**Purpose**
- Our crews inspect and guard solar parks, yards and substations. They need a four-wheel skid-steer mobile robot that carries instruments round a site, driven remotely or on its own.
- We build and repair it in our own workshop.

**Work**
- Payload: 65 kg, bolted on the roof.
- Top speed 3 m/s; 2 kW of drive power in all.
- Turns on the spot on dry asphalt with full payload.
- Climbs a 20° slope with full payload, and stays there with the power off.
- Every wheel follows a rut 25 mm deep.
- The belly passes over objects 80 mm high with full payload.

**Size and mass**
- At most 700 mm wide, for site doors, and 800 mm long, for the van.
- Robot and payload together at most 150 kg, for the van's lift.

**Energy and connections**
- 48 V, to suit our chargers.
- Ten hours of patrol, rolling at 1 m/s for a tenth of the time.
- The battery is changed on site, without opening the housing of the electronics.
- Depth vision ahead; wireless link.
- Outside connections for payloads: 12 V, 48 V, USB, network and video.

**Safety**
- A stop button, or any loss of power, stops the robot from full speed within 1.5 m on dry, level asphalt.
- No single wiring fault may defeat the button.
- A dead robot can be pushed by hand.

**Environment**
- Outdoors, 0 to 50 °C, with sun, dust and showers.

**Building and service**
- 60 robots a year. Any tooling must pay for itself at that number.
- Hand tools for all field repairs, and few different spares.
- Cost: upper middle. Reliability comes before price, but this is a working tool.

# The design

**What one wheel must do**

I start with the worst wheel. The robot should weigh about 65 kg, so each wheel carries 160 N empty. The payload's six fixings centre 113 mm behind the middle of a 458 mm wheelbase, so each rear wheel takes 640 × 342/458/2 = 239 N more, 400 N in all. Turning on the spot drags that tyre sideways. With a friction of 0.8 and a 235 mm tyre, the wheel may need 400 × 0.8 × 0.1175 = 38 N m. The 20° slope asks less: 130 × 9.81 × sin 20° = 436 N, or 13 N m a wheel. Turning sets the peak torque, and climbing the continuous torque.

**Where the motors go**

One motor a side, inside the body, would keep the mass sprung. But each sprung wheel then needs a chain round its pivot, pulling 38/0.03 = 1.3 kN on a 60 mm sprocket, in the dirt. I put a 500 W motor in each hub instead. The four are alike, which also keeps the spares few. The price is heavy wheels, about half of the robot's mass.

The motor gives 2.1 N m rated and 4.4 N m peak from a 20 mm stack. Driving the wheel directly would take 38/4.4 = 8.6 times that stack, 173 mm, in a tyre 142 mm wide. So it needs gears. A 25-tooth sun drives three stepped planets (50 and 20 teeth) on a fixed carrier, and they drive a 95-tooth ring: 50/25 × 95/20 = 9.5. With 5% lost, the wheel gets 19 N m rated and 40 N m peak. At 3 m/s the motor turns at 243 rad/s and asks 243 × 0.17 = 41 V. A ratio of 12 would ask 52 V, more than the battery has; a ratio of 8 would give only 33 N m.

The sun and planet pinions are case-hardened 16MnCr5; the planet wheels and ring are 42CrMo4. A 6910 bearing inboard and a 6001 outboard carry the hub. The rotor runs on two 6902 bearings, 14 mm from middle to middle, so that the magnets' pull cannot tilt it. A partition with a lip seal keeps gear grease away from the brake.

**Standing still on a slope**

Skid steering needs torque both ways, and nothing in these gears locks, so a parked robot would roll away. A brake at the wheel would need 43 N m for what 4.5 N m does on the rotor, and an 83 mm spring-applied brake fits inside the rotor. Each wheel then holds 4.5 × 9.5/0.1175 = 364 N, so two brakes alone exceed the 436 N of the slope. A spring-return position of the main switch opens the brakes for pushing, from the battery or from any 48 V source in the charging socket.

**Keeping four wheels on the ground**

With rigid axles, a 25 mm rut leaves a wheel hanging and the robot rocking. I hang each wheel on a swing arm 160 mm long, with 15° of travel each way: 41 mm up and 37 mm down. The front arms lead and the rear arms trail, so both pivots of a side sit in one milled aluminium block, bored in one set-up. One laser-cut 8 mm S355 plate serves as the arm at all four corners.

The shock absorber acts 35 mm from the pivot. The payload's 239 N becomes 239 × 151/35 = 1.03 kN there. At 240 N/mm that is 4.3 mm, or 7° of arm, and nearer 8° because the shock's lever shrinks as the arm rises. Half the rate would use up at least 14° and leave 1° or less for bumps. A polyurethane buffer cushions the last 5°, and a post in a slotted plate ends the travel.

The pivots run on plain bushes. I estimate a tilting moment of 200 N m in a loaded turn. Over 13 mm between the middles of the bushes that is 15 kN on 25 × 10 mm, or 62 MPa, and the shock's own push comes on top. These are wear parts, whose life in dust has yet to be tested.

**Carrying 65 kg over a plastic shell**

A 4 mm stainless plate is the chassis. The pivot blocks bolt under its edges, two aluminium beams tie them across the top, and a folded 2 mm belly box ties them below. Six hexagonal aluminium posts rise from the plate to the roof cover, so the shell carries next to none of the payload.

The shell is a skin with round edges and scoops over the wheels. Folded sheet would need much welding and grinding, and an injection mould cannot pay at 60 a year. Rotational moulding in HDPE suits the number, with a 5 mm wall and openings routed afterwards. HDPE grows, though: by 0.6% against the steel in hot sun, which is 3.6 mm over the 598 mm from its fixed front screw to the last one. The other screws therefore run in slots under nylon washers.

Of the other pieces only the tyres' foam inserts need a mould. Flat sheet is laser-cut, round parts are turned, and outer gear teeth are hobbed; the ring gear and the bores of planet wheels and carrier need broaches. Most holes in turned and milled parts are drilled in jigs.

**Power, stop and leads**

The battery is a 48 V, 15 Ah lithium iron phosphate pack in the belly box. It slides out backward between two rails and off a blind-mate plug, once the rear end plate and two floor screws are out. Four drives at rated power draw 4 × 11.7 = 47 A. Control, 48 V outlet and payload converter add 4.6 + 5 + 3 A, which leaves the 60 A fuse no margin; a larger one, or a lower limit on the drives, has to be worked out.

Two contacts of the stop button feed a two-channel safety relay. It opens the contactor, switches the drives off through their safe-torque-off inputs and cuts the brakes' supply, so that they close, while the computer stays on. A second converter supplies the payload's 12 V, and the 48 V outlet has its own fuse, so a fault there does not stop the robot.

Each motor has an 8 mm power lead and a 6 mm signal lead. Both are clipped to the arm, loop at the pivot and enter the chassis through glands. A fan draws filtered air from the belly box and blows it along the drives.

**Assembly and service**

Each hub motor is closed on the bench. The arms go into their blocks, the blocks under the plate, then the hubs, tyres and shocks. Electronics, belly box, shell, camera and covers follow, and the battery and the belly's end plates come last. A wheel comes off with six M6 bolts and three M4 screws. A whole hub comes off its arm with six screws, after its leads are drawn out and the shock, which crosses one of the screws, is unscrewed at its lower end and swung aside.

**Check against the brief**

- Width: met, 626 of 700 mm over the wheel bolts. Length: met, 720 of 800 mm from the front tyres to the rear antennas.
- Mass: about 130 kg with payload. By my estimate the robot may come out at 70 kg instead of 65, still within 150 kg; to be weighed.
- Payload: the posts carry it directly; to be proved by a load test.
- Speed and drive power: met on paper, with 4 × 500 W, and 41 V at 3 m/s plus about 3 V for the winding at rated torque. A nearly empty battery may fall short of that; to be tested.
- Turning on the spot: not shown. It is 38 N m against 40 N m, with little margin (a friction of 0.85 uses it up) and twice the rated torque. Long turns under load will heat the motors; the time allowed is to be worked out, and the turn tested.
- Slope: met on paper for torque and holding; a safe stop while backing down it is missed. With the payload's centre at roof level the robot tips at about 32°; tall payloads lower that. A stop while backing down 20° already brings it to the brink: the two rear brakes pull 2 × 364/(130 × 9.81 × cos 20°) = 0.61 of the load on the wheels, and tan 32° is 0.62. The computer must limit the backing speed, and the height of the payload's centre needs a limit too. Each depends on the other and on how far the body pitches on its springs, so both have to be worked out together, and tried, before release.
- Ruts: met, 37 mm of droop for 25 mm, or about 29 mm in the high ride setting. But the springs are stiff: past about 6 mm an unladen wheel is pressed down by little more than its own weight, and grips poorly; traction there is to be tested.
- Belly: met for the belly box, about 107 mm under the screw heads at rest with payload, and 88 mm even at full bump, for 80 mm. The slotted plates beside it then come down to 83 mm, both less what the tyres squash, and the arms beside the tyres hang 71 mm above the ground. Whether 80 mm must hold there too is a question for the buyer; if so, the wheels must grow.
- Ten hours: about 66 W standing and 127 W rolling average 72 W, which empties 720 Wh in exactly ten hours. That is without a payload and leaves no reserve; to be tested. Rolling without a pause gives under six hours. Instruments that draw on the pack cut the ten hours short, and the belly box has no room for a larger one: 20 Ah at the same width and height would be 380 × 20/15 = 507 mm long, on a floor of 400 mm. Each robot therefore needs a second pack, which waits charged on site and goes in during the patrol; the two leave the instruments 2 × 720/10 − 72 = 72 W at most.
- Stopping: about 0.9 m forward and 1.1 m in reverse by estimate; to be tested.
- Stop wiring: not yet proof against every single fault. A short from 48 V to the brakes' common feed would hold all four open, and the robot would coast; a second break must prevent that. To be tested.
- Pushing by hand: provided for; to be tested.
- Battery change: met, though someone must reach under the robot for the floor screws.
- Camera, wireless link and payload connections: met, by a depth camera in the nose, a router and sockets on the rear panel. Driving on its own is not shown; its software has to be written and tried.
- 48 V: met by the pack; whether the buyer's chargers suit lithium iron phosphate must be asked.
- Heat, dust and showers: to be tested. The gaskets and filters protect the body. Open sockets would be its weak spot in rain, so those for USB, video, network and 12 V are sealed, have caps and take sealed plugs. They cost more, and at 28 mm across the data sockets leave room for two USB sockets instead of four. With its cap off, or with an ordinary plug in it, a socket still gets wet contacts.
- Hand tools and few spares: met for wheels, arms and shocks, though a shock comes off with its bracket, whose screws are reached from inside the body; the hub's gears are bench work.
- Cost, and whether the two moulds and the broaches pay for themselves at 60 a year: not costed yet; due before release.

Three things this list calls for are not in the model yet: the second pack, with a plug to charge it by; the second break in the brakes' feed; and the limits on the backing speed and on the height of the payload's centre.

design.py (build123d, millimetres) builds the pieces and their assembly, and ends with product, the parts list, where each made piece names the folder of its shop programs. Its other words: bodies: what moves as one, the first standing still; joins: how the copies of a body hold; joints: a tree, each at 0 in the pose drawn; stops: copies that meet at the end of a range; loops: pins that close a linkage; couples: gears, screws, belts and cables; rolls: how it runs on the floor; cables: drawn only; order: each copy with the way it comes from, and how far; show: about six seconds of the product at work; along: threaded on before the wire is fixed; bends: pressed aside as the other moves; carries: the load of its use; yearly: how many are made in a year; spec: the ratings, loads, sizes and flows of such a product; drives: what moves each axis; tools: tool points with their payload; tolerances: datums, sizes and fits that matter, by piece. Part 1 of 4:

FILE: design.py
"""Summit XL: a four-wheel skid-steer robot with a geared hub motor on each of four sprung swing arms.

The nose points to -y and the robot's left side to +x.
"""

import functools
import math

from build123d import *


def sin(angle):
    return math.sin(math.radians(angle))


def cos(angle):
    return math.cos(math.radians(angle))


def tan(angle):
    return math.tan(math.radians(angle))


def polar(r, angle):
    return r * cos(angle), r * sin(angle)


def circle_of(r, count, start=0):
    return [polar(r, start + 360 * k / count) for k in range(count)]


def both_sides(points):
    """Points, and the mirror images of those that are off the centre line."""
    return [*points, *[(-x, y) for x, y in reversed(points) if x]]


# ---- Standards

PITCH = {3: 0.5, 4: 0.7, 5: 0.8, 6: 1, 8: 1.25}
TAP_DRILL = {3: 2.5, 4: 3.3, 5: 4.2, 6: 5, 8: 6.8}
CLEAR = {3: 3.4, 4: 4.5, 5: 5.5, 6: 6.6, 8: 9}
CAP_HEAD = {3: 5.5, 4: 7, 5: 8.5, 6: 10, 8: 13}  # ISO 4762
BUTTON_HEAD = {3: 5.7, 4: 7.6, 5: 9.5, 6: 10.5, 8: 14}  # ISO 7380
SINK = {3: 6.72}  # ISO 10642
KEY_SIZE = {3: 2.5, 4: 3, 5: 4, 6: 5, 8: 6}
SMALL_KEY_SIZE = {3: 2, 4: 2.5, 5: 3, 6: 4, 8: 5}
PRESS, SLIP, EDGE = 0.04, 0.04, 0.5  # interference, clearance and the usual chamfer
SEAT = 0.012  # interference of a bearing's outer ring, which turns under its load
SLIDE = 0.01  # play of a bearing's inner ring, which stands still under its load: g6
PIVOT_BUSH, PIVOT_BUSH_FLANGE = (25, 28, 11.5), (35, 1.5)  # ISO 3547
HUB_BEARING = (50, 72, 12)  # 6910
END_BEARING = (12, 28, 8)  # 6001
ROTOR_BEARING = (15, 28, 7)  # 6902
NEEDLE_BEARING = (6, 10, 9)  # HK0609
INSERT_D, INSERT_L, INSERT_HEAD_D, INSERT_FLOOR = 5.6, 6.3, 8, 1.2  # M4 heat-set insert with a closed end; INSERT_D is its hole
CLINCH = {3: (4.2, 6.3, 1.5), 6: (8.75, 11.1, 4.1)}  # self-clinching nuts of the hardened kind for stainless sheet: hole, body, height
WASHER_M8 = (8.4, 16, 1.6)  # ISO 7089
LARGE_WASHER_M8 = (8.4, 24, 2)  # ISO 7093
NYLON = {3: (3.2, 7, 0.5), 4: (4.3, 9, 0.8)}  # washers
SLIDE_WASHER, ROOF_WASHER = (4.3, 12, 1), (4.3, 16, 1)  # nylon; on the roof they cover their slots from 0 to 60 C
BONDED_SEAL = (6.7, 11, 1)  # sealing washer for M6
SHAFT_SEAL = (26, 34, 4)  # radial lip seal
GASKET_T, GASKET_SEATED = 2, 1.3  # foam, squeezed down to the heads of the inserts
CORD, CORD_GROOVE_W, CORD_GROOVE_DEPTH = 1.5, 2.1, 1.15  # O-rings

# ---- Axes

WHEELBASE = 458
TRACK = 472
TYRE_D, TYRE_W = 235, 142
CLEARANCE = 131  # under the belly box
PLATE_TOP = 217  # of the chassis plate
AXLE_Y, AXLE_Z = WHEELBASE / 2, TYRE_D / 2
PIVOT_Y, PIVOT_Z = 78, 170
DROOP, BUMP = 15, 15  # travel of an arm in degrees
CORNERS = {"front left": (1, -1), "front right": (-1, -1), "rear left": (1, 1), "rear right": (-1, 1)}
WHEEL_TURN = (3.5, 56, 40, 20)
TYRE_TURN = (9, -1, -3, 0)

# ---- Shell and covers

SHELL_X, SHELL_Y, SHELL_FOOT = 192.5, 325, PLATE_TOP + GASKET_SEATED
ROOF = 392
SHELL_WALL = 5
TAPER_Y, TAPER = -115, 18  # where the sides start to close in, and their angle
SLOPE_Y, SLOPE = -70, 15  # where the roof starts to fall, and its angle
CHIN_Z, CHIN = 263, 14  # below this the nose leans back
TAIL_R = 45
TAPER_R = 40
CREASE_R = 30
ROOF_R = 20
NOSE_R = 13
SCOOP_EDGE_R = 8
FOOT_R = 7

# Scoops over the wheels
FRONT_SCOOP_X, FRONT_SCOOP_Y, FRONT_SCOOP_Z = 131, -121, 301
FRONT_SCOOP_LEAN, FRONT_SCOOP_R = 27, 20
REAR_SCOOP_X, REAR_SCOOP_AT = 124, (230, 187)
REAR_ARCH_R = 111
REAR_SCOOP_LEAN, REAR_SCOOP_R = 22, 18

# Covers, and the ledges that they lie on
COVER_T = 2
COVER_R = 10
REAR_RECESS, FRONT_RECESS = (2.5, 5), (1.5, 4.25)  # gap round the cover, radius inside the shell; the gap takes the moulding's scatter and its growth with heat
ROOF_LEDGE = 22
OPENING_R = 5
RECESS = 2.85
COVER_STACK = GASKET_SEATED + COVER_T
REAR_COVER = both_sides([(162.5, -60), (162.5, 295)])
REAR_COVER_SCREWS = both_sides([(0, -50), (152.5, -50), (152.5, 117.5), (152.5, 285), (0, 285)])
FRONT_COVER = both_sides([(104, -238), (162.5, -43), (162.5, -10)])  # along the slope, from its ridge
FRONT_COVER_SCREWS = both_sides([(95, -228), (152.5, -20), (0, -20)])
PANEL = both_sides([(118, 241), (145, 370)])  # x and z
PANEL_SCREWS = both_sides([(0, 249), (110, 250), (134, 361), (0, 362)])
PANEL_LEDGE = 16
FLOOR_OPENING = both_sides([(104, -280), (104, -104), (180, -104), (180, 104), (106, 104), (106, 292)])
FOOT_GASKET = both_sides([(122, -302), (122, -113), (185, -113), (185, 113), (121, 121), (115, 130), (115, 313)])
SHELL_ANCHOR = (0, -294)  # the one screw in a round hole; the shell grows from here
SHELL_SCREWS = both_sides([SHELL_ANCHOR, (110, SHELL_ANCHOR[1]), (113, -114), (113, 114), (98, 304), (0, 304)])
SHELL_GROWTH = (-0.003, 0.006)  # against stainless steel, at 0 C and at 60 C in the sun

# Camera and antennas
CAMERA_Z = 287
SLOT_L, SLOT_H = 167, 35  # the camera's window
BEZEL_W, BEZEL_LIP, BEZEL_LIP_T = 3, 7, 2
BEZEL_GAP = 1.5  # all round; the shell grows and strays in it
BEZEL_L, BEZEL_H = SLOT_L - 2 * BEZEL_GAP, SLOT_H - 2 * BEZEL_GAP
BEZEL_FOAM, BEZEL_FOAM_SEATED = 6, 4.4  # it still seals if the wall is 0.8 thicker or thinner along the slot
CAMERA_SIZE, CAMERA_SETBACK, CAMERA_SCREW_X = (165, 31, 33), 2, 16
LENSES, LENS_D, CAMERA_LAMP, CAMERA_SENSOR = (-32, 18, 42), 16, (-19, 5), (-19, -5)
CAMERA_SEAT = -SHELL_WALL - BEZEL_FOAM_SEATED - BEZEL_LIP_T
CAMERA_BACK = -SHELL_Y - CAMERA_SEAT + CAMERA_SIZE[2]
SHELF_T, SHELF_W, SHELF_RISER_Y = 3, 48, -276
SHELF_TIP_Y, SHELF_FOOT_Y, SHELF_SCREW_Y = -308, -251, -299
SHELF_FOOT_SCREW_Y, SHELF_SLIDE = -260, 5  # the bracket slides on slots, to set the squeeze of the bezel's gasket
SHELF_TOP = CAMERA_Z - CAMERA_SIZE[1] / 2
ROOF_WHIP_AT, ROOF_WHIP_L = (0, -11), 170
ROOF_WHIP_SEAL = 15  # bore of the O-ring in its base
WHIP_L, WHIP_LEAN, WHIP_OUT = 158, 15, 21
WHIP_SEAMS, BULLET_SEAM, SEAM = (88, 108, 128), 15, 0.4  # stations, and the depth of a seam in a bought part

# Places on the rear panel, as x and z
STOP_AT = (0, 336)
MAIN_SWITCH_AT = (17, 272)
RESTART_AT = (-17, 272)
METER_AT = (-80, 276)
OUTLET_AT, CHARGE_AT, VIDEO_AT = (90, 310), (-92, 311), (0, 300)
USB_AT, NETWORK_AT = both_sides([(38, 300)]), both_sides([(45, 337)])
DATA_AT = [*USB_AT, VIDEO_AT, *NETWORK_AT]
JACK_AT = [(93, 273), (73, 273), (53, 273)]
BULLET_AT = both_sides([(113, 342)])
WHIP_AT = both_sides([(82, 345)])
STOP_D = 22  # barrels; the stop button's is IEC 60947-5-1
SWITCH_D = 16
JACK_D = 11
STUD_D = 10
SMA_D = 6.35
FLANGED_D = 22
DATA_D = 22  # the sealed sockets for USB, video and network
BARREL_PLAY, SMA_EAR_SPAN, FLANGE_SPAN = 0.3, 24, 26
METER_BODY = (34, 24)

# ---- Chassis

PLATE_T = 4
PLATE_UNDER = PLATE_TOP - PLATE_T
PLATE = both_sides([(125, -303), (125, -132), (186, -112), (186, 112), (117, 132), (117, 315)])
BELLY_X, BELLY_Y, BELLY_T = 100, 250, 2
BELLY_LEAN = 30
BELLY_TAB, BELLY_TAB_SPAN, BELLY_RELIEF = 16, (20, 80), 2  # the tab's span runs up the slope
END_PLATE_SPAN, END_PLATE_SCREWS = (1.2, 92), both_sides([(92, 27), (92, 70)])  # the cooling air comes in over their upper edges
BELLY_FLOOR_Y = BELLY_Y - (PLATE_UNDER - CLEARANCE) * tan(BELLY_LEAN) - BELLY_T / cos(BELLY_LEAN)
FLOOR_SCREW_Y = 182
BATTERY_SIZE, BATTERY_SCREWS = (164, 380, 74), [(0, -FLOOR_SCREW_Y), (0, FLOOR_SCREW_Y)]  # it slides out between the rear tabs
RAIL_X, RAIL_W, RAIL_L, RAIL_LEAD_IN = 89, 12, 388, 30  # they guide the battery onto its plug
RAIL_SCREWS = both_sides([(RAIL_X, y) for x, y in BATTERY_SCREWS])
DOCK_AT, DOCK_SIZE, DOCK_NOSE, DOCK_NOSE_Z = (52, -212), (60, 32, 35), (40, 14, 16), 190  # the plug that the battery runs onto
DOCK_SCREWS, DOCK_POLES, DOCK_PLAY = both_sides([(25, 0)]), both_sides([(9, 0)]), 0.5
DOCK_PIN, DOCK_STEP = (6, 10), (12, 1)  # its two contacts, and the step that clears the tips of the drives' screws
BATTERY_GROMMET = (7, 9)  # bore and seat
BEAM_L, BEAM_W, BEAM_H = 358, 20, 25  # cross beams over the pivots
BEAM_BOLT_X = 170
POST_FLATS, POST_TAP = 17, 14  # payload posts
POST_NOTCH = (16, 5.5)  # in the belly box, for the heads of their screws
POST_AT = [(x, -7 + 120 * k) for x in (96, -96) for k in range(3)]
POST_L = ROOF - RECESS + GASKET_SEATED - PLATE_TOP

# ---- Suspension; "out" is measured outward from the arm's outer face

ARM_X, ARM_T, ARM_BOSS_R = 155, 8, 27
ARM_HUB_R = 46
EAR_R = 10
TAIL_ROOT_R, TAIL_END_R = 20, 14
ARM_AXLE = (AXLE_Y - PIVOT_Y, AXLE_Z - PIVOT_Z)

# Shock absorber
SHOCK_X, SHOCK_TOP, SHOCK_FOOT = 133, (95, 201), (286, 137)
ARM_EAR = (SHOCK_FOOT[0] - PIVOT_Y, SHOCK_FOOT[1] - PIVOT_Z)
HIGH_EAR = (ARM_EAR[0] - 5.5, ARM_EAR[1] - 10)  # the hole for the high setting, which lifts the robot by about 8
SHOCK_L = math.dist(SHOCK_TOP, SHOCK_FOOT)
EYE_D, EYE_BORE, EYE_W = 20, 12, 12
EYE_ROOM, FORK_W, FORK_LEAD_IN = 12.4, 12.6, 0.8  # on the lower bush, and in the bracket
SHOCK_D, SHOCK_BODY, SHOCK_CAP = 22, (24, 124), 7  # the body, from and to, is closed by a crimped cap at each end
ROD_D = 8

# The post on the arm's tail: a paddle that presses the bump buffer, and a pin that runs in a slot of the centre plate
STOP_R, STOP_ANGLE = 57, 10
STOP_POST_D, STOP_COLLAR, PADDLE_T, PADDLE_LEAN = 24, 3, 10, -13
STOP_SPIGOT_D, STOP_SPIGOT_FLATS, STOP_SPIGOT_L, STOP_SPIGOT_PLAY = 16, 13, 7.5, 0.3
BUMPER_D, BUMPER_L, BUMPER_STUD, BUMPER_Y = 25, 12, 7, 26
STOP_TIP_D, STOP_TIP_TAP = 8, 12  # the head of a screw keeps the buffer on
BUFFER_D, BUFFER_L = 12, 5
SLOT_W = 12.5
STOP_TAP = 15.5
ARM_TAIL = polar(STOP_R, 180 + STOP_ANGLE)
ARM_CLIP, CLIP_REACH, CLIP_OUT = (55, -40), 10, (13.5, 5)  # holds the motor's two leads side by side

# Pivot block, centre plate and caps
BLOCK_OUT, BLOCK_T = 1, 30
BLOCK_RECESS_D, BLOCK_RECESS = 37, 2.6  # for the flanges of the bushes; the outer one's depth
NOTCH_Z, NOTCH_R = 190, 10
WEB_Y, WEB_R = 7, 6.5  # the web behind the centre plate, which carries the seats of the bump buffers
SEAT_Z, SEAT_T, SEAT_Y, SEAT_CHAMFER = 133, 8, 39, (8, 6.5)
BLOCK_TAP = 18
BLOCK_FACE = BLOCK_OUT + BLOCK_T
TIE_AT = both_sides([(47.5, 201 - PIVOT_Z)])  # tie spacers between each pivot block and the belly box
TIE_D, TIE_CBORE_D, TIE_CBORE = 20, 12, 12
TIE_SPIGOT, TIE_LEAD_IN, TIE_PLAY = (12, 6), 3, 0.5  # the spacers are pressed into the blocks, and the belly box slides up between them
DOWEL, DOWEL_Y = (5, 12), 62  # ISO 2338
PIN_HOLE = DOWEL[0] - 0.02  # reamed to grip a pin
CENTRE_SCREWS, CENTRE_TAP = both_sides([(19, 201 - PIVOT_Z)]), 10
CENTRE_T, CENTRE_FOOT_R, CENTRE_R = 4, 15, 4
CENTRE_PLATE = both_sides([(y, z - PIVOT_Z) for y, z in ((41, 124), (41, 185), (27, 185), (27, 212))])
CAP_T, CAP_SPIGOT, CAP_HOLE = 3, 0.9, 26
CAP_SCREW_R, CAP_TAP = 22.5, 8
CAP_ROOM = (32, 1.5)  # over the thrust washer

# Pivot shaft and shock bracket
PIVOT_SEAT_D, PIVOT_COLLAR = 22, (35, 4)
PIVOT_THREAD, PIVOT_PITCH, PIVOT_RELIEF = 20, 1.5, 2.5
PIVOT_NUT = (30, 10)  # ISO 4035: across the flats, height
PIVOT_PLAY, PIVOT_TAP = 0.15, 17
PIVOT_SHIM = (8.1, 14, 0.5)  # DIN 988; picked from 0.2 to 0.8 at assembly, so that the arm floats by 0.1 to 0.2
PIVOT_END = BLOCK_FACE - BLOCK_RECESS + PIVOT_BUSH_FLANGE[1] + PIVOT_PLAY
PIVOT_WASHER = (8.4, 30, 2)
BLOCK_INNER_RECESS = PIVOT_COLLAR[1] + PIVOT_BUSH_FLANGE[1] - BLOCK_OUT
BRACKET_W, BRACKET_H, BRACKET_BACK = 25, 24, -30  # from the shock's upper eye
BRACKET_ROOT, BRACKET_TIP, BRACKET_SCREW_X = -11, 10, 6
BRACKET_DOWEL_Y, BRACKET_DOWEL_DEPTH = 71, 8.2  # takes the thrust of the shock; the cross beam shuts it in

# ---- Hub motor; stations along the axle, from the arm's outer face

PILOT_D = 60  # the mount's spigot, in the arm
FLANGE_D, FLANGE_T = 92, 9
MOUNT_SCREW_R, MOUNT_TURN = 38.5, 15
LEAD_D, LEAD_TURN, LEAD_R = (8, 6), (115, 65), 17  # the power lead and the signal lead
LEAD_AT = [polar(LEAD_R, turn) for turn in LEAD_TURN]
LEAD_HOLE, GROMMET_SEAT, GROMMET_DEPTH = (9, 7), (11, 9), 5

# Hub shell and axle
HUB_D, HUB_NECK_D, HUB_START = 118, 108, 2
HUB_STEP = 6
HUB_BORE, HUB_THREAD, HUB_PITCH = 104, 106, 1.5
HUB_SEAT_D, HUB_SCREW_R, HUB_TAP = 108, 55.5, 7
HOOK_HOLE = 4  # for the spanner that screws the inner cover in
HUB_BEARING_AT = 12
MOUNT_END = 55.5
AXLE_START, AXLE_D, AXLE_KNURL, AXLE_COLLAR_D = 25, 20, 10, 23
AXLE_NECK_D, AXLE_HEX = 14.5, 12.5  # the carrier sits on a hexagon
HEX_PLAY, HEX_PRESS, HEX_GRIP = 0.06, 0.04, 6  # it slides until the planets are 3 deep in the sun's teeth, and is pressed for the last 6
SHELL_START = 13  # hub shell
SEAT_END = 19
THREAD_END = 29
SHELL_END = 127
COVER_FLANGE_T, COVER_BOSS_D = 4, 102

# Stator and rotor
STACK = (36, 56)  # laminations, from and to
STATOR_D, STATOR_BORE = 84, 46
STATOR_KEY, STATOR_KEYWAY = (4, 16, 46, 2.5), 1.8  # DIN 6885: width, length, station, depth in the mount; depth in the stator
WINDING = (31, 61)  # end turns, from and to
SLOTS = 18
MAGNETS = (34, 66)  # from and to
MAGNET_BORE, MAGNET_D = 85.2, 96
POLES = 20
ROTOR_D, ROTOR_ROOM_D, ROTOR_WALL = 100, 94, (93, 98)
ROTOR_HUB_AT, ROTOR_HEX, ROTOR_NOSE_D = 73, 32, 31  # the hexagon drives the brake's disc, and its conical nose finds it
ROTOR_BEARING_AT, ROTOR_END = 74.5, ROTOR_WALL[1]
ROTOR_SPACER_L, ROTOR_SPACER_PLAY = 7, 0.1  # between the outer rings of the two bearings
ROTOR_SHOULDER_D = 24  # bore of the faces that bear on those rings
PHASE_JOINTS, PHASE_JOINTS_R = (8, 12, 4.5), 34  # the power lead's sleeved splices, laced to the end turns

# Brake, and the plate that carries it and clamps the stator
BRAKE_PLATE, BRAKE_HUB_D = (69, 75), 51  # from and to
BRAKE_SIZE, BRAKE_AT = (40, 83, 17), BRAKE_PLATE[1]  # bore, outside, length
BRAKE_DISC, BRAKE_DISC_AT, BRAKE_CBORE = (65, 2.5), 10, (6, 6)
BRAKE_SCREWS, STATOR_SCREWS = circle_of(37.5, 3, 110), circle_of(17.5, 3, 30)
ENCODER_AT, ENCODER_ROOM_D = 68, BRAKE_SIZE[0]  # floor and width of the pocket for the encoder and the nose of the rotor
STATOR_CBORE, STATOR_TAP = (8, 6), 12  # the counterbore is measured from that floor
LEAD_WAY = 10  # the plate's hub is open over both leads, whose cores fan out there
WINDOW_R, WINDOW_W, WINDOW_SPAN = 32.5, 13, (15, 72)  # the sockets of encoder and brake stand in this window, which also takes their slack
CHANNEL, CHANNEL_R, CHANNEL_TURN = (5, 3), 16, 60  # width and depth; it leads the encoder's tail under the brake

# Partition between the dry room of motor and brake and the greased room of the gears
PARTITION, PARTITION_D, PARTITION_PRESS = (101.8, 105.3), 103.4, 0.08  # from and to
PARTITION_BOSS, PARTITION_BORE = (40, 106.8), 29  # round the seal and behind it
HUB_COLLAR_D, HUB_COLLAR_AT = 99, 99.5  # the partition is pressed against this collar of the shell

# Gearing
SUN_SCREW_R, SUN_FLANGE_D, SUN_FLANGE_T = 21, 54, 3
SUN_BOSS_D, SUN_SHANK_D, SUN_BORE = SHAFT_SEAL[0], 17.5, 15
SUN_START, SUN_FACE = 98.5, (107, 117)
TOOTH_LEAD_IN = 0.8  # on the ends of all teeth that slide into mesh
MODULE = 0.8  # stepped planets on a fixed carrier
SUN_TEETH = 25
WHEEL_TEETH = 50
PINION_TEETH = 20
BACKLASH = 0.1
RING_TEETH = SUN_TEETH + WHEEL_TEETH + PINION_TEETH
RATIO = WHEEL_TEETH / SUN_TEETH * RING_TEETH / PINION_TEETH
PLANET_R = MODULE * (SUN_TEETH + WHEEL_TEETH) / 2
PLANET_AT, PLANET_WHEEL_W = 108, 8
PINION_W, PINION_PRESS = 12, 0.03
SPLINE_D, SPLINE_BORE = MODULE * PINION_TEETH, 14.8  # the pinion's teeth run on through the wheel as a spline, which clocks it
TIMING_R, TIMING_D = 13, 3  # holes in wheels and carrier, for the pins that time the planets as they go in
PINION_SHRINK = 0.02  # by which pressing the wheel on closes the pinion's bore
END_PLAY = 0.2
PLANET_END = PLANET_AT + PLANET_WHEEL_W + PINION_W
RING_D, RING_W, RING_SCREW_R = 98, 11, 44
RING_TAP, RING_DOWEL_TURN, RING_DOWEL_DEPTH = 6, 15, 6
COVER_START = 119
CARRIER_D, CARRIER_HUB_D, CARRIER_AT = 72, 24, 118
CARRIER_END = 136
END_BEARING_AT, AXLE_END = 138, 145.5  # this bearing floats on the axle; the large one takes the thrust both ways
HUB_CLIP, ROTOR_CLIP, CARRIER_CLIP = (47, 56, 2), (14.3, 18.6, 1), (11.5, 15.4, 1)  # DIN 471: groove, outside, thickness
SNAP_RING = (68.2, 73.8, 1.5)  # bore, groove, thickness

# Hall board and encoder
HALL_T, HALL_AT, HALL_R = 1.6, BRAKE_PLATE[0] - NYLON[3][2], (26.3, 42)  # the magnets pass over it as the rotor goes on
HALL_GAP, HALL_SENSOR_R = (10, 80), 38.5  # the board is open between these angles, over the power lead's splices
HALL_SCREWS = [polar(37, turn) for turn in (88, 204, 336)]  # seen from the stator, as are the sockets
HALL_SOCKETS = {"lead": (36, 180 - LEAD_TURN[1]), "brake": (WINDOW_R, 110), "encoder": (WINDOW_R, 163)}  # radius and angle
HALL_STEP = 360 / (POLES / 2) * 4 / 3  # 120 electrical degrees and one pole pair
ENCODER_BOARD, ENCODER_SCREWS, ENCODER_TAP = (24, 38, 1.6), both_sides([(15.5, 0)]), 6  # bore, outside, thickness
CODE_RING = (25, 31, 1)  # bore, outside, thickness
ENCODER_GAP = 0.8

# ---- Wheel, about the middle of its tyre

WHEEL_AT = TRACK / 2 - ARM_X
DISC_D, DISC_T = 160, 3
RIM_SCREW_R = 66
RING_NOTCH = (10, 8)  # width and depth; a lever lifts the inner ring off the bead here
HUB_BOLT_R = 41
WHEEL_TAP = 8.5
HUB_BOLT_TAP = 10.5
RIM_HALF = TYRE_W / 2 - DISC_T
HUB_END = WHEEL_AT + RIM_HALF
RIM_BORE, RIM_WAIST_D = 119, 125
BEAD_D = 148
RIB_D = 154
RIM_FLANGE = 14
BEAD_W, BEAD_SQUEEZE = 4, 0.5

# Tyre
LUGS = 14
LUG_H, LUG_DRAFT = 8, 17
CROWN_DROP = 14
SHOULDER_R = 13
SIDEWALL = 69.5
LUG = ((-10, -0.6, 7, 1), (-6, 0.2, 9, 8), (14, 4, 13, 8.4), (38, 8, 14, 9), (58, 11, 13, 8.5), (63, 11.7, 13, 1))  # across, degrees round, width, height
CARCASS = 2.5  # wall of the tyre

# ---- Electrics on the chassis plate

FOOT_T = 4.5  # mounting feet of the bought units; their screws end 0.5 short of the pivot blocks
DRIVE_Y, DRIVE_PITCH = -148, 38
DRIVE_ROW = (2, -2, 1, -1, 0)  # four drives, and the shunt regulator between them
*DRIVE_AT, SHUNT_AT = [(k * DRIVE_PITCH, DRIVE_Y) for k in DRIVE_ROW]
DRIVE_SIZE = (30, 86, 62)
DRIVE_FEET = [(0, -49), (0, 49)]
SHUNT_PLUGS = {"power": (0, 34), "logic in": (-7, -12), "logic out": (7, -12)}
DRIVE_PLUGS = {**SHUNT_PLUGS, "motor": (0, 20), "feedback": (0, 6), "can in": (7, -30), "can out": (-7, -30)}
COMPUTER_AT = (0, 168)
COMPUTER_SIZE = (164, 130, 50)
COMPUTER_FEET = both_sides([(60, -71), (60, 71)])
ROUTER_AT = (-157, 0)
ROUTER_SIZE = (40, 84, 26)
ROUTER_FEET = [(0, -48), (0, 48)]
CONVERTER_AT = [(-63, -228), (50, 267)]  # for the robot, and for its payload
CONVERTER_SIZE = (54, 44, 28)
CONVERTER_FEET = both_sides([(33, 0)])
FUSE_AT = (63, -236)
FUSE_SIZE = (54, 26, 24)
FUSE_FEET = both_sides([(33, 0)])
CONTACTOR_AT = (157, -12)
CONTACTOR_SIZE = (40, 46, 52)
CONTACTOR_FEET = [(0, -29), (0, 29)]
RELAY_AT, RELAY_SIZE = (134, 45), (87, 22.5, 121)  # the safety relay
RELAY_FEET, RELAY_FOOT = [(0, -16.5), (0, 16.5)], (24, 44)
CONTROLLER_AT = (120, -57)  # the brakes' controller, in a box like the sensor's
SENSOR_SIZE, SENSOR_FEET = (46, 20, 14), both_sides([(29, 0)])
FAN_AT, FAN_OPENING = (0, -226), 36  # it draws from the belly box and blows along the drives
FAN_SIZE = (40, 40, 28)
FAN_FEET = [(16, 16), (-16, -16)]
VENT_AT, FILTER_T = [(-25, 268), (-70, 268)], 4  # the air leaves behind the computer
VENT_SLOT, VENT_PITCH = (30, 6), 10
PLUG_H, BOARD_PLUG_H = 6, 10
COMPUTER_PLUGS = {"usb 1": (38, 15), "usb 2": (-38, 15), "video": (0, 42), "bullet 1": (68, 30), "bullet 2": (-68, 30),
                  "power": (-30, -45), "network": (-60, -45), "camera": (0, -45), "gyro": (15, -45), "can": (30, -20), "whip": (55, -45)}
ROUTER_PLUGS = {"power": (0, -32), "computer": (0, -16), "network 1": (0, 0), "network 2": (0, 14), "whip 1": (8, 32), "whip 2": (-8, 32)}
CONVERTER_PLUGS = {"in": (18, 10), "computer": (0, 10), "router": (-18, 10), "fan": (12, -10), "outlets": (-12, -10)}
FUSE_PLUGS = {"in": (18, 0), "out": (-8, 0)}
CONTACTOR_PLUGS = {"out": (0, -14), "in": (0, 2), "coil": (-8, 16), "mirror": (8, 16)}
RELAY_PLUGS = {"board": (-32, 0), "stop": (-11, 0), "restart": (11, 0), "mirror": (32, 0)}
SENSOR_PLUGS = {"usb": (14, 0), "bus": (-14, 0)}
GLAND_D, GLAND_PITCH = (16, 12), 1.5  # for the power leads and the signal leads
MOTOR_GLANDS = [[(sx * x, sy * y) for sx, sy in CORNERS.values()] for x, y in ((113, 24), (130, 9))]
BOARD_SIZE = (170, 124, 1.6)
BOARD_LIFT = 10
BOARD_SCREWS = both_sides([(79, -56), (79, 56)])
BOARD_DRIVE_PLUGS = [(30 * k, -50) for k in DRIVE_ROW]
BOARD_PLUGS = {"battery": (73, 29), "contactor": (73, 10), "bus": (73, -17), "ground": (-71, -8), "charge": (41, 7),
               **{name: (x, 54) for name, x in (("outlet", 66), ("main switch", 43), ("payload", 21), ("converter", 8), ("meter", -4), ("stop", -16.5), ("coil", -32), ("logic", -58))},
               **{name: (x, 34) for name, x in (("brake 1", 17), ("brake 3", 7), ("brake 4", -3), ("brake 2", -13), ("relay", -32), ("controller", -58))}}


def feet(at, holes):
    return [(at[0] + x, at[1] + y) for x, y in holes]


UNIT_SCREWS = [hole for at, holes in [*[(at, DRIVE_FEET) for at in (*DRIVE_AT, SHUNT_AT)], (COMPUTER_AT, COMPUTER_FEET), (ROUTER_AT, ROUTER_FEET), *[(at, CONVERTER_FEET) for at in CONVERTER_AT],
                                      (FUSE_AT, FUSE_FEET), (CONTACTOR_AT, CONTACTOR_FEET), (RELAY_AT, RELAY_FEET), (CONTROLLER_AT, SENSOR_FEET)] for hole in feet(at, holes)]
VENT_SCREWS = [hole for at in VENT_AT for hole in feet(at, FAN_FEET)]
BATTERY_GROMMETS = feet(DOCK_AT, DOCK_POLES)
SHELF_SCREWS = both_sides([(CAMERA_SCREW_X, SHELF_FOOT_SCREW_Y)])
BRACKET_SCREW_XS = [sx * SHOCK_X + dx for sx in (1, -1) for dx in (BRACKET_SCREW_X, -BRACKET_SCREW_X)]

ROOF_PLANE = Plane.XY.offset(ROOF)
SLOPE_PLANE = Plane((0, SLOPE_Y, ROOF), x_dir=(1, 0, 0), z_dir=(0, -sin(SLOPE), cos(SLOPE)))
TAIL_PLANE = Plane((0, SHELL_Y, 0), x_dir=(-1, 0, 0), z_dir=(0, 1, 0))
NOSE_PLANE = Plane((0, -SHELL_Y, CAMERA_Z), x_dir=(1, 0, 0), z_dir=(0, -1, 0))
UP, DOWN = (Align.CENTER, Align.CENTER, Align.MIN), (Align.CENTER, Align.CENTER, Align.MAX)


def from_behind(points):
    """The same places as seen from the other side: those on the rear panel in the panel's own axes."""
    return [(-x, z) for x, z in points]


def belly_end(sy):
    """The face that an end plate lies on; its y runs up the slope."""
    return Plane((0, sy * BELLY_FLOOR_Y, CLEARANCE), x_dir=(-sy, 0, 0), z_dir=(0, sy * cos(BELLY_LEAN), -sin(BELLY_LEAN)))


# ---- Sketches and features that several pieces share


def contour(z, steps, edge=EDGE, bore=False):
    """Points (r, z) of a turned face that starts at z; steps are (diameter, end). Its exposed corners are chamfered."""
    way, points = -1 if bore else 1, []
    for k, (d, end) in enumerate(steps):
        ends = []
        for other in (k - 1, k + 1):
            rise = way * (d - steps[other][0]) / 2 if 0 <= other < len(steps) else 9
            ends.append(min(edge, 0.4 * (end - z), rise if rise < 0.35 else 0.5 * rise) if rise > 0 and d else 0)
        a, b = ends
        lead_a, lead_b = [edge if 0 < size < 0.1 else size for size in ends]
        points += [(d / 2 - way * a, z), (d / 2, z + lead_a), (d / 2, end - lead_b), (d / 2 - way * b, end)]
        z = end
    return list(dict.fromkeys((round(r, 4), round(z, 4)) for r, z in points))


def half_section(outside, bore=None):
    inner = bore or [(0, outside[0][1]), (0, outside[-1][1])]
    with BuildSketch(Plane.XZ) as section:
        Polygon(*outside, *reversed(inner), align=None)
    return section.sketch


def groove_section(root, mouth, start, width):
    with BuildSketch(Plane.XZ) as section:
        with Locations(((root + mouth) / 4, start + width / 2)):
            Rectangle(abs(mouth - root) / 2, width)
    return section.sketch


def rounded(points, radius, grow=0):
    """An outline with round corners, grown or shrunk all round."""
    with BuildSketch() as outline:
        Polygon(*points, align=None)
        if grow:
            offset(amount=grow, kind=Kind.INTERSECTION)
        fillet(outline.vertices(), radius)
    return outline.sketch


def growth_slots(screws, anchor):
    """Holes for screws that go into the shell: slots that point away from an anchor, as long as the shell grows and shrinks there."""
    least, most = SHELL_GROWTH
    for at in screws:
        way = Vector(*at) - Vector(*anchor)
        with Locations(Vector(*at) + way * (least + most) / 2):
            if way.length:
                SlotCenterToCenter(way.length * (most - least), CLEAR[4], rotation=math.degrees(math.atan2(way.Y, way.X)), mode=Mode.SUBTRACT)
            else:
                Circle(CLEAR[4] / 2, mode=Mode.SUBTRACT)


def hexagon(flats, z=0):
    with BuildSketch(Plane.XY.offset(z)) as outline:
        RegularPolygon(flats / 2, 6, major_radius=False)
    return outline.sketch


def drill_depth(thread, depth):
    return depth + 2.5 * PITCH[thread]


def tapped(thread, depth):
    """Blind tapped holes, with the drill's run-out, below the current locations."""
    core, deep = TAP_DRILL[thread] / 2, drill_depth(thread, depth)
    points = [(0, 0), (thread / 2, 0), (thread / 2, -depth), (core, -depth), (core, -deep), (0, -deep - core / tan(59))]
    add(Solid.revolve(Face(Wire.make_polygon([(r, 0, z) for r, z in points])), 360, Axis.Z), mode=Mode.SUBTRACT)


def hole(d, depth):
    Cylinder(d / 2, depth, align=DOWN, mode=Mode.SUBTRACT)


def blind(d, depth):
    """Drilled holes, with the drill's point, below the current locations."""
    points = [(0, 1), (d / 2, 1), (d / 2, -depth), (0, -depth - d / 2 / tan(59))]
    add(Solid.revolve(Face(Wire.make_polygon([(r, 0, z) for r, z in points])), 360, Axis.Z), mode=Mode.SUBTRACT)


def dowel_hole(depth):
    hole(PIN_HOLE, depth)
    blind(DOWEL[0] - 0.2, depth + 0.5)


def flank(teeth, r, play):
    """Half the angle of an involute tooth (20 degrees) at radius r."""
    pitch = MODULE * teeth / 2
    lean = math.acos(min(pitch * cos(20) / r, 1))
    return math.degrees((math.pi * MODULE / 2 - play) / (2 * pitch) + tan(20) - math.radians(20) - math.tan(lean) + lean)


def gear_flank(teeth, ring=False):
    """Radii and half angles from root to tip. For a ring it is the gap that is described."""
    pitch = MODULE * teeth / 2
    low, high = (pitch - 0.75 * MODULE, pitch + 1.25 * MODULE) if ring else (pitch - 1.25 * MODULE, pitch + MODULE)
    start = max(low, pitch * cos(20))
    return [(r, flank(teeth, r, BACKLASH / 2 * (-1 if ring else 1))) for r in dict.fromkeys((low, start, (2 * start + high) / 3, high))]


def gear_outline(teeth, z, ring=False):
    side, step, edges = gear_flank(teeth, ring), 360 / teeth, []
    for k in range(teeth):
        rise, fall = [[polar(r, k * step + way * half) for r, half in side] for way in (-1, 1)]
        for points in (rise, fall):
            edges += [Edge.make_three_point_arc(*points[-3:]), *([Edge.make_line(*points[:2])] if len(points) > 3 else [])]
        edges.append(Edge.make_three_point_arc(rise[-1], polar(side[-1][0], k * step), fall[-1]))
        edges.append(Edge.make_three_point_arc(fall[0], polar(side[0][0], (k + 0.5) * step), polar(side[0][0], (k + 1) * step - side[0][1])))
    return Pos(0, 0, z) * Face(Wire(edges))


def belt(a, ra, b, rb):
    """The four points at which two common tangents touch two circles."""
    way = math.degrees(math.atan2(b[1] - a[1], b[0] - a[0]))
    spread = math.degrees(math.acos((ra - rb) / math.dist(a, b)))
    return [(c[0] + r * cos(way + s * spread), c[1] + r * sin(way + s * spread)) for c, r, s in ((a, ra, -1), (b, rb, -1), (b, rb, 1), (a, ra, 1))]


def sharp_edges(part):
    sides = {}
    for face in part.faces():
        for edge in face.edges():
            sides.setdefault(edge, []).append(face)
    return [e for e, f in sides.items() if len(f) == 2 and f[0].normal_at(e @ 0.5).get_angle(f[1].normal_at(e @ 0.5)) > 3]


# ---- Shell and covers


def front_scoop(inset):
    low, top = SHELL_FOOT - 20, FRONT_SCOOP_Z + inset
    wall = lambda z: FRONT_SCOOP_Y + inset / cos(FRONT_SCOOP_LEAN) - (z - SHELL_FOOT) * tan(FRONT_SCOOP_LEAN)
    with BuildPart() as scoop:
        with BuildSketch(Plane.YZ.offset(FRONT_SCOOP_X - inset)):
            Polygon((-2 * SHELL_Y, low), (wall(low), low), (wall(top), top), (-2 * SHELL_Y, top), align=None)
        extrude(amount=SHELL_X)
        inner = scoop.faces().sort_by(Axis.X)[0].edges().filter_by(lambda e: e.center().Z > low + 1 and e.center().Y > 1 - 2 * SHELL_Y)
        corner = scoop.edges().filter_by(Axis.X).group_by(Axis.Z)[-1].sort_by(Axis.Y)[-1]
        fillet([*inner, corner], FRONT_SCOOP_R + inset)
    return scoop.part


def rear_scoop(inset):
    low = REAR_SCOOP_AT[1]
    with BuildPart() as scoop:
        with BuildSketch(Plane.YZ):
            with BuildLine():
                arch = CenterArc(REAR_SCOOP_AT, REAR_ARCH_R + inset, 90, 90)
                Polyline(arch @ 1, (2 * SHELL_Y, low), (2 * SHELL_Y, low + REAR_ARCH_R + inset), arch @ 0)
            make_face()
        extrude(amount=2 * SHELL_X, dir=(1, 0, 0))
        split(bisect_by=Plane((REAR_SCOOP_X - inset / cos(REAR_SCOOP_LEAN), 0, SHELL_FOOT), z_dir=(cos(REAR_SCOOP_LEAN), 0, -sin(REAR_SCOOP_LEAN))))
        inner = scoop.faces().sort_by(Axis.X)[0].edges().filter_by(lambda e: e.center().Z > low + 1 and e.center().Y < 2 * SHELL_Y - 1)
        fillet(inner, REAR_SCOOP_R + inset)
    return scoop.part


def cover_recess(plane, cover, gap, radius, inset):
    with BuildPart() as recess:
        extrude(plane.offset(-RECESS - inset) * rounded(cover, COVER_R + gap + inset, gap + inset), amount=2 * RECESS + inset, dir=plane.z_dir)
        if inset:
            fillet(recess.faces().sort_by(Axis(plane.origin, plane.z_dir))[0].edges(), radius)
    return recess.part


@functools.cache
def shell_body(inset=0):
    """The shell's outer shape, or with an inset the room inside it."""
    x, y, foot, roof = SHELL_X - inset, SHELL_Y - inset, SHELL_FOOT + inset, ROOF - inset
    crease = TAPER_Y + inset * tan(TAPER / 2)
    with BuildPart() as body:
        with BuildSketch(Plane.XY.offset(foot)):
            Polygon(*both_sides([(x - (y + crease) * tan(TAPER), -y), (x, crease), (x, y)]), align=None)
        extrude(amount=roof - foot)
        split(bisect_by=Plane((0, SLOPE_Y + inset * tan(SLOPE / 2), roof), z_dir=-SLOPE_PLANE.z_dir))
        split(bisect_by=Plane((0, -y, CHIN_Z + inset * tan(CHIN / 2)), z_dir=(0, cos(CHIN), sin(CHIN))))
        fillet(body.edges().filter_by(Axis.Z).group_by(Axis.Y)[-1], TAIL_R - inset)
        fillet(body.edges().filter_by(Axis.Z).filter_by(lambda e: abs(e.center().Y - crease) < 1), TAPER_R - inset)
        fillet(body.edges().filter_by(Axis.X).filter_by(lambda e: abs(e.center().Y - SLOPE_Y) < 2 or abs(e.center().Z - CHIN_Z) < 2), CREASE_R - inset)
        fillet(body.edges().filter_by(Axis.X).group_by(Axis.Y)[-1].sort_by(Axis.Z)[-1], ROOF_R - inset)
        fillet(body.edges().filter_by(Axis.X).group_by(Axis.Y)[0].sort_by(Axis.Z)[-1], NOSE_R - inset)
        for scoop in (front_scoop(inset), rear_scoop(inset)):
            add([scoop, scoop.mirror(Plane.YZ)], mode=Mode.SUBTRACT)
        fillet([e for e in sharp_edges(body.part) if e.bounding_box().max.Z > foot + 1], SCOOP_EDGE_R - inset)
        fillet(body.faces().sort_by(Axis.Z)[0].edges(), FOOT_R - inset)
        add([cover_recess(ROOF_PLANE, REAR_COVER, *REAR_RECESS, inset), cover_recess(SLOPE_PLANE, FRONT_COVER, *FRONT_RECESS, inset)], mode=Mode.SUBTRACT)
    return body.part


# Each opening: the face that it is routed from, its outline, and how deep the wall ends
SHELL_OPENINGS = {
    "roof": (ROOF_PLANE, rounded(REAR_COVER, OPENING_R, -ROOF_LEDGE), RECESS + SHELL_WALL),
    "bonnet": (SLOPE_PLANE, rounded(FRONT_COVER, OPENING_R, -ROOF_LEDGE), RECESS + SHELL_WALL),
    "tail": (TAIL_PLANE, rounded(PANEL, OPENING_R, -PANEL_LEDGE), SHELL_WALL),
    "nose": (NOSE_PLANE, SlotOverall(SLOT_L, SLOT_H), SHELL_WALL),
    "floor": (Plane((0, 0, SHELL_FOOT), x_dir=(-1, 0, 0), z_dir=(0, 0, -1)), rounded(FLOOR_OPENING, 8), SHELL_WALL),
}
COVER_INSERTS = [
    *[ROOF_PLANE.offset(-RECESS).location * Pos(*at) for at in REAR_COVER_SCREWS],
    *[SLOPE_PLANE.offset(-RECESS).location * Pos(*at) for at in FRONT_COVER_SCREWS],
    *[TAIL_PLANE.location * Pos(*at) for at in PANEL_SCREWS],
]
FOOT_INSERTS = [SHELL_OPENINGS["floor"][0].location * Pos(*at) for at in SHELL_SCREWS]
INSERT_PLACES = [*COVER_INSERTS, *FOOT_INSERTS]


def make_shell():
    with BuildPart() as shell:
        add(shell_body())
        add(shell_body(SHELL_WALL), mode=Mode.SUBTRACT)
        for plane, outline, depth in SHELL_OPENINGS.values():
            extrude(plane.offset(1) * outline, amount=depth + 1.5, dir=-plane.z_dir, mode=Mode.SUBTRACT)
        with Locations(*INSERT_PLACES):
            hole(INSERT_D, SHELL_WALL + 0.5)
    return shell.part


def make_rear_cover():
    with BuildPart() as cover:
        with BuildSketch():
            add(rounded(REAR_COVER, COVER_R))
            growth_slots(REAR_COVER_SCREWS, SHELL_ANCHOR)  # the posts tie this cover to the chassis
            for places, d in ((POST_AT, CLEAR[6]), ([ROOF_WHIP_AT], STUD_D + BARREL_PLAY)):
                with Locations(*places):
                    Circle(d / 2, mode=Mode.SUBTRACT)
        extrude(amount=COVER_T)
    return cover.part


def make_front_cover():
    with BuildPart() as cover:
        with BuildSketch():
            add(rounded(FRONT_COVER, COVER_R))
            growth_slots(FRONT_COVER_SCREWS, FRONT_COVER_SCREWS[2])
        extrude(amount=COVER_T)
    return cover.part


SMA_SCREWS = [(x + way * SMA_EAR_SPAN / 2, z) for x, z in WHIP_AT for way in (-1, 1)]
FLANGE_HOLES = both_sides([(FLANGE_SPAN / 2, -FLANGE_SPAN / 2), (FLANGE_SPAN / 2, FLANGE_SPAN / 2)])
FLANGE_SCREWS = [*feet(OUTLET_AT, FLANGE_HOLES), *feet(CHARGE_AT, FLANGE_HOLES)]

def make_rear_panel():
    with BuildPart() as panel:
        with BuildSketch():
            add(rounded(PANEL, 8))
            for places, d in (([STOP_AT], STOP_D), ([MAIN_SWITCH_AT, RESTART_AT], SWITCH_D), (JACK_AT, JACK_D), (DATA_AT, DATA_D), (BULLET_AT, STUD_D), (WHIP_AT, SMA_D), ([OUTLET_AT, CHARGE_AT], FLANGED_D)):
                with Locations(*from_behind(places)):
                    Circle((d + BARREL_PLAY) / 2, mode=Mode.SUBTRACT)
            with Locations(*from_behind([METER_AT])):
                RectangleRounded(*[size + BARREL_PLAY for size in METER_BODY], 1, mode=Mode.SUBTRACT)
            growth_slots(PANEL_SCREWS, PANEL_SCREWS[3])
            for places, d in ((SMA_SCREWS, CLEAR[3]), (FLANGE_SCREWS, CLINCH[3][0])):
                with Locations(*from_behind(places)):
                    Circle(d / 2, mode=Mode.SUBTRACT)
        extrude(amount=COVER_T)
    return panel.part


def gasket(outline, opening, screws):
    with BuildPart() as frame:
        with BuildSketch():
            add(outline)
            add(opening, mode=Mode.SUBTRACT)
            with Locations(*screws):
                Circle(INSERT_HEAD_D / 2, mode=Mode.SUBTRACT)
        extrude(amount=GASKET_T)
    return frame.part


def make_rear_gasket():
    return gasket(rounded(REAR_COVER, COVER_R), rounded(REAR_COVER, OPENING_R, 2 - ROOF_LEDGE), REAR_COVER_SCREWS)


def make_front_gasket():
    return gasket(rounded(FRONT_COVER, COVER_R), rounded(FRONT_COVER, OPENING_R, 2 - ROOF_LEDGE), FRONT_COVER_SCREWS)


def make_panel_gasket():
    return gasket(rounded(PANEL, 8), SHELL_OPENINGS["tail"][1], PANEL_SCREWS)


def make_foot_gasket():
    return gasket(rounded(FOOT_GASKET, OPENING_R), SHELL_OPENINGS["floor"][1], SHELL_SCREWS)


def make_bezel_gasket():
    with BuildPart() as frame:
        with BuildSketch():
            SlotOverall(SLOT_L + 2 * BEZEL_LIP, SLOT_H + 2 * BEZEL_LIP)
            SlotOverall(BEZEL_L, BEZEL_H, mode=Mode.SUBTRACT)
        extrude(amount=BEZEL_FOAM)
    return frame.part


def make_bezel():
    """Stands free in the slot in the nose. It is bonded to the camera, which presses its lip on a gasket inside the shell."""
    with BuildPart() as bezel:
        with BuildSketch():
            SlotOverall(SLOT_L + 2 * BEZEL_LIP, SLOT_H + 2 * BEZEL_LIP)
        extrude(amount=BEZEL_LIP_T)
        with BuildSketch():
            SlotOverall(BEZEL_L, BEZEL_H)
        extrude(amount=1 - CAMERA_SEAT)
        with BuildSketch():
            SlotOverall(BEZEL_L - 2 * BEZEL_W, BEZEL_H - 2 * BEZEL_W)
        extrude(amount=1 - CAMERA_SEAT, mode=Mode.SUBTRACT)
        fillet(bezel.edges().group_by(Axis.Z)[-1], 1.2)
    return bezel.part


def make_camera_bracket():
    t, riser = SHELF_T, SHELF_RISER_Y
    with BuildPart() as bracket:
        with BuildSketch(Plane.YZ) as side:
            Polygon((SHELF_FOOT_Y, PLATE_TOP), (SHELF_FOOT_Y, PLATE_TOP + t), (riser + t, PLATE_TOP + t), (riser + t, SHELF_TOP),
                    (SHELF_TIP_Y, SHELF_TOP), (SHELF_TIP_Y, SHELF_TOP - t), (riser, SHELF_TOP - t), (riser, PLATE_TOP), align=None)
            for corners, radius in (([(riser + t, PLATE_TOP + t), (riser, SHELF_TOP - t)], t), ([(riser, PLATE_TOP), (riser + t, SHELF_TOP)], 2 * t)):
                fillet([v for v in side.vertices() if any(math.dist((v.X, v.Y), c) < 0.01 for c in corners)], radius)
        extrude(amount=SHELF_W / 2, both=True)
        with BuildSketch(Plane.XY.offset(PLATE_TOP)), Locations(*SHELF_SCREWS):
            SlotCenterToCenter(SHELF_SLIDE, CLEAR[4], rotation=90)
        extrude(amount=t, mode=Mode.SUBTRACT)
        with Locations(*[(way * CAMERA_SCREW_X, SHELF_SCREW_Y, SHELF_TOP) for way in (1, -1)]):
            hole(CLEAR[4], t)
    return bracket.part


# ---- Chassis

BLOCK_DOWELS = [(sx * BEAM_BOLT_X, sy * DOWEL_Y) for sx, sy in CORNERS.values()]
BRACKET_DOWELS = [(sx * SHOCK_X, sy * BRACKET_DOWEL_Y) for sx, sy in CORNERS.values()]
DOWELS, DOWEL_SLOTS = [*BLOCK_DOWELS[:2], *BRACKET_DOWELS], BLOCK_DOWELS[2:]  # each block is set by a reamed hole and a slot
PLATE_TAPS = {4: [*UNIT_SCREWS, *SHELF_SCREWS], 3: [*BOARD_SCREWS, *feet(FAN_AT, FAN_FEET), *VENT_SCREWS], **dict(zip(GLAND_D, MOTOR_GLANDS))}


def make_chassis_plate():
    with BuildPart() as plate:
        with BuildSketch():
            add(rounded(PLATE, 8))
            beams = [(sx * BEAM_BOLT_X, sy * PIVOT_Y) for sx, sy in CORNERS.values()]
            brackets = [(x, sy * PIVOT_Y) for x in BRACKET_SCREW_XS for sy in (1, -1)]
            for d, places in ((CLEAR[8], [*beams, *POST_AT]), (CLEAR[5], brackets), (DOWEL[0] + 0.1, DOWELS), (CLEAR[4], feet(DOCK_AT, DOCK_SCREWS)), (BATTERY_GROMMET[1], BATTERY_GROMMETS),
                              (FAN_OPENING, [FAN_AT]), *PLATE_TAPS.items()):
                with Locations(*places):
                    Circle(d / 2, mode=Mode.SUBTRACT)
            with Locations(*DOWEL_SLOTS):
                SlotCenterToCenter(2, DOWEL[0] + 0.2, rotation=90, mode=Mode.SUBTRACT)
            growth_slots(SHELL_SCREWS, SHELL_ANCHOR)
            with Locations(*VENT_AT), GridLocations(0, VENT_PITCH, 1, 3):
                SlotOverall(*VENT_SLOT, mode=Mode.SUBTRACT)
        extrude(amount=PLATE_T)
    return plate.part


def belly_side():
    """One end of a side wall, as y and z, from the floor's bend to the top; the notch is where the tab is folded."""
    def on_slope(up, back=0):
        return BELLY_FLOOR_Y + up * sin(BELLY_LEAN) - back * cos(BELLY_LEAN), CLEARANCE + up * cos(BELLY_LEAN) + back * sin(BELLY_LEAN)

    (low, high), bend, relief = BELLY_TAB_SPAN, 2 * BELLY_T, 2 * BELLY_T + BELLY_RELIEF
    below = [on_slope(8), on_slope(low - BELLY_RELIEF), on_slope(low - BELLY_RELIEF, relief), on_slope(low, relief), on_slope(low, bend)]
    above = [on_slope(high, bend), on_slope(high, relief), on_slope(high + BELLY_RELIEF, relief), on_slope(high + BELLY_RELIEF), on_slope((PLATE_UNDER - CLEARANCE) / cos(BELLY_LEAN))]
    return [(BELLY_FLOOR_Y, CLEARANCE + bend), *below], above


def bend_section(plane, x, y):
    """A quarter bend of the belly box whose outer faces meet at x, y, and which lies below both."""
    with BuildSketch(plane) as section:
        with Locations((x - 2 * BELLY_T, y - 2 * BELLY_T)):
            Circle(2 * BELLY_T)
            Circle(BELLY_T, mode=Mode.SUBTRACT)
            Rectangle(2 * BELLY_T, 2 * BELLY_T, align=Align.MIN, mode=Mode.INTERSECT)
    return section.sketch


def make_belly_box():
    t, (below, above), (low, high) = BELLY_T, belly_side(), BELLY_TAB_SPAN
    with BuildPart() as box:
        with Locations((0, 0, CLEARANCE)):
            Box(BELLY_X - 2 * t, 2 * BELLY_FLOOR_Y, t, align=(Align.MIN, Align.CENTER, Align.MIN))
        extrude(bend_section(Plane((0, 0, 0), x_dir=(1, 0, 0), z_dir=(0, 1, 0)), BELLY_X, -CLEARANCE), amount=BELLY_FLOOR_Y, both=True)
        with BuildSketch(Plane.YZ.offset(BELLY_X - t)):
            Polygon(*both_sides([*below, *above]), align=None)
            with Locations(*[(y, PIVOT_Z + z) for y, z in TIE_AT]):
                Circle(CLINCH[6][0] / 2, mode=Mode.SUBTRACT)
        extrude(amount=t)
        end = belly_end(-1)
        across = Plane(end.from_local_coords((0, high, 0)), x_dir=end.x_dir, z_dir=-end.y_dir)
        with BuildPart(mode=Mode.PRIVATE) as tab:
            extrude(bend_section(across, BELLY_X, 0), amount=high - low)
            with Locations(end), Locations((BELLY_X - BELLY_TAB, low, -t)):
                Box(BELLY_TAB - 2 * t, high - low, t, align=Align.MIN)
            with Locations(end), Locations(*END_PLATE_SCREWS):
                hole(CLINCH[3][0], t)
        add([tab.part, tab.part.mirror(Plane.XZ)])
        mirror(about=Plane.YZ)
        with Locations(*[(x, y, CLEARANCE + t) for x, y in (*BATTERY_SCREWS, *RAIL_SCREWS)]):
            hole(CLEAR[4], t)
        with Locations(*[(x, y, PLATE_UNDER) for x, y in POST_AT]):
            Box(POST_NOTCH[0], *POST_NOTCH, align=DOWN, mode=Mode.SUBTRACT)
    return box.part


def make_battery_rail():  # its shorter side, toward -x, faces the battery
    half, lead = RAIL_W / 2, RAIL_W / 2 * tan(RAIL_LEAD_IN)
    with BuildPart() as rail:
        with BuildSketch():
            Polygon((-half, lead - RAIL_L / 2), (half, -lead - RAIL_L / 2), (half, RAIL_L / 2 + lead), (-half, RAIL_L / 2 - lead), align=None)
            with Locations(*BATTERY_SCREWS):
                Circle(4 / 2, mode=Mode.SUBTRACT)
        extrude(amount=RAIL_W)
    return rail.part


def make_belly_end_plate():
    with BuildPart() as plate:
        with BuildSketch():
            with Locations((0, sum(END_PLATE_SPAN) / 2)):
                RectangleRounded(2 * BELLY_X, END_PLATE_SPAN[1] - END_PLATE_SPAN[0], 1.5)
            with Locations(*END_PLATE_SCREWS):
                Circle(CLEAR[3] / 2, mode=Mode.SUBTRACT)
        extrude(amount=BELLY_T)
    return plate.part


def make_cross_beam():  # ties the two pivot blocks together
    with BuildPart() as beam:
        Box(BEAM_L, BEAM_W, BEAM_H, align=UP)
        with Locations((BEAM_BOLT_X, 0, BEAM_H), (-BEAM_BOLT_X, 0, BEAM_H)):
            hole(CLEAR[8], BEAM_H)
        with Locations(*[(x, y, BEAM_H) for x, y in SENSOR_FEET]):
            tapped(4, WHEEL_TAP)
        with Locations(*[(x, 0, BEAM_H) for x in BRACKET_SCREW_XS]):
            hole(CLEAR[5], BEAM_H)
    return beam.part


POST_OUTSIDE = contour(0, [(POST_FLATS + 3, POST_L)], 1.8)


def make_payload_post():  # its foot screw is stronger than the payload's, and a spanner holds it
    with BuildPart() as post:
        extrude(hexagon(POST_FLATS), amount=POST_L)
        revolve(half_section(POST_OUTSIDE), mode=Mode.INTERSECT)
        with Locations((0, 0, POST_L)):
            tapped(6, POST_TAP)
        with Locations(Rot(180, 0, 0)):
            tapped(8, POST_TAP)
    return post.part


# ---- Suspension

TIE_L = ARM_X + BLOCK_OUT - BELLY_X - TIE_PLAY
TIE_OUTSIDE = [(TIE_D / 2 - TIE_LEAD_IN, 0), (TIE_D / 2, TIE_LEAD_IN), *contour(0, [(TIE_D, TIE_L), (TIE_SPIGOT[0] + PRESS, TIE_L + TIE_SPIGOT[1])])[2:]]
TIE_BORE = contour(0, [(CLEAR[6], TIE_L + TIE_SPIGOT[1])], 0.3, bore=True)
SLEEVE_L = (BRACKET_W + FORK_W) / 2 + 0.2
SLEEVE_OUTSIDE, SLEEVE_BORE = contour(0, [(EYE_BORE - SLIP, SLEEVE_L)]), contour(0, [(6.2, SLEEVE_L)], 0.3, bore=True)


def make_tie_spacer():
    with BuildPart() as spacer:
        revolve(half_section(TIE_OUTSIDE, TIE_BORE))
    return spacer.part


def make_shock_sleeve():  # it slides through the inner cheek and the eye, and its screw clamps it to the outer cheek
    with BuildPart() as sleeve:
        revolve(half_section(SLEEVE_OUTSIDE, SLEEVE_BORE))
    return sleeve.part


def block_outline():
    top, notch, seat, inner = PLATE_UNDER - PIVOT_Z, NOTCH_Z - PIVOT_Z, SEAT_Z - PIVOT_Z, PIVOT_Y - ARM_BOSS_R
    web = [(SEAT_Y - SEAT_CHAMFER[0], seat - SEAT_T), (SEAT_Y, seat - SEAT_T + SEAT_CHAMFER[1]), (SEAT_Y, seat), (WEB_Y, seat), (WEB_Y, notch)]
    with BuildSketch() as outline:
        Polygon(*both_sides([*web, (inner, notch), (inner, 0), (PIVOT_Y + ARM_BOSS_R, 0), (PIVOT_Y + ARM_BOSS_R, top)]), align=None)
        fillet(outline.vertices().filter_by(lambda v: abs(v.Y - notch) < 0.01 and abs(v.X) > WEB_Y + 1), NOTCH_R)
        fillet(outline.vertices().filter_by(lambda v: abs(v.X) < WEB_Y + 1), WEB_R)
        with Locations((PIVOT_Y, 0), (-PIVOT_Y, 0)):
            Circle(ARM_BOSS_R)
    return outline.sketch


BLOCK_TOP = Location((0, PLATE_UNDER - PIVOT_Z, BEAM_BOLT_X - ARM_X - BLOCK_OUT), (-90, 0, 0))
BLOCK_DOWEL_DEPTH, BUSH_LEAD_IN = DOWEL[1] - PLATE_T + 1, 1
BUMPER_SEATS = [(way * BUMPER_Y, SEAT_Z - PIVOT_Z, BLOCK_T / 2) for way in (1, -1)]
TIE_SOCKET = TIE_SPIGOT[1] + 1
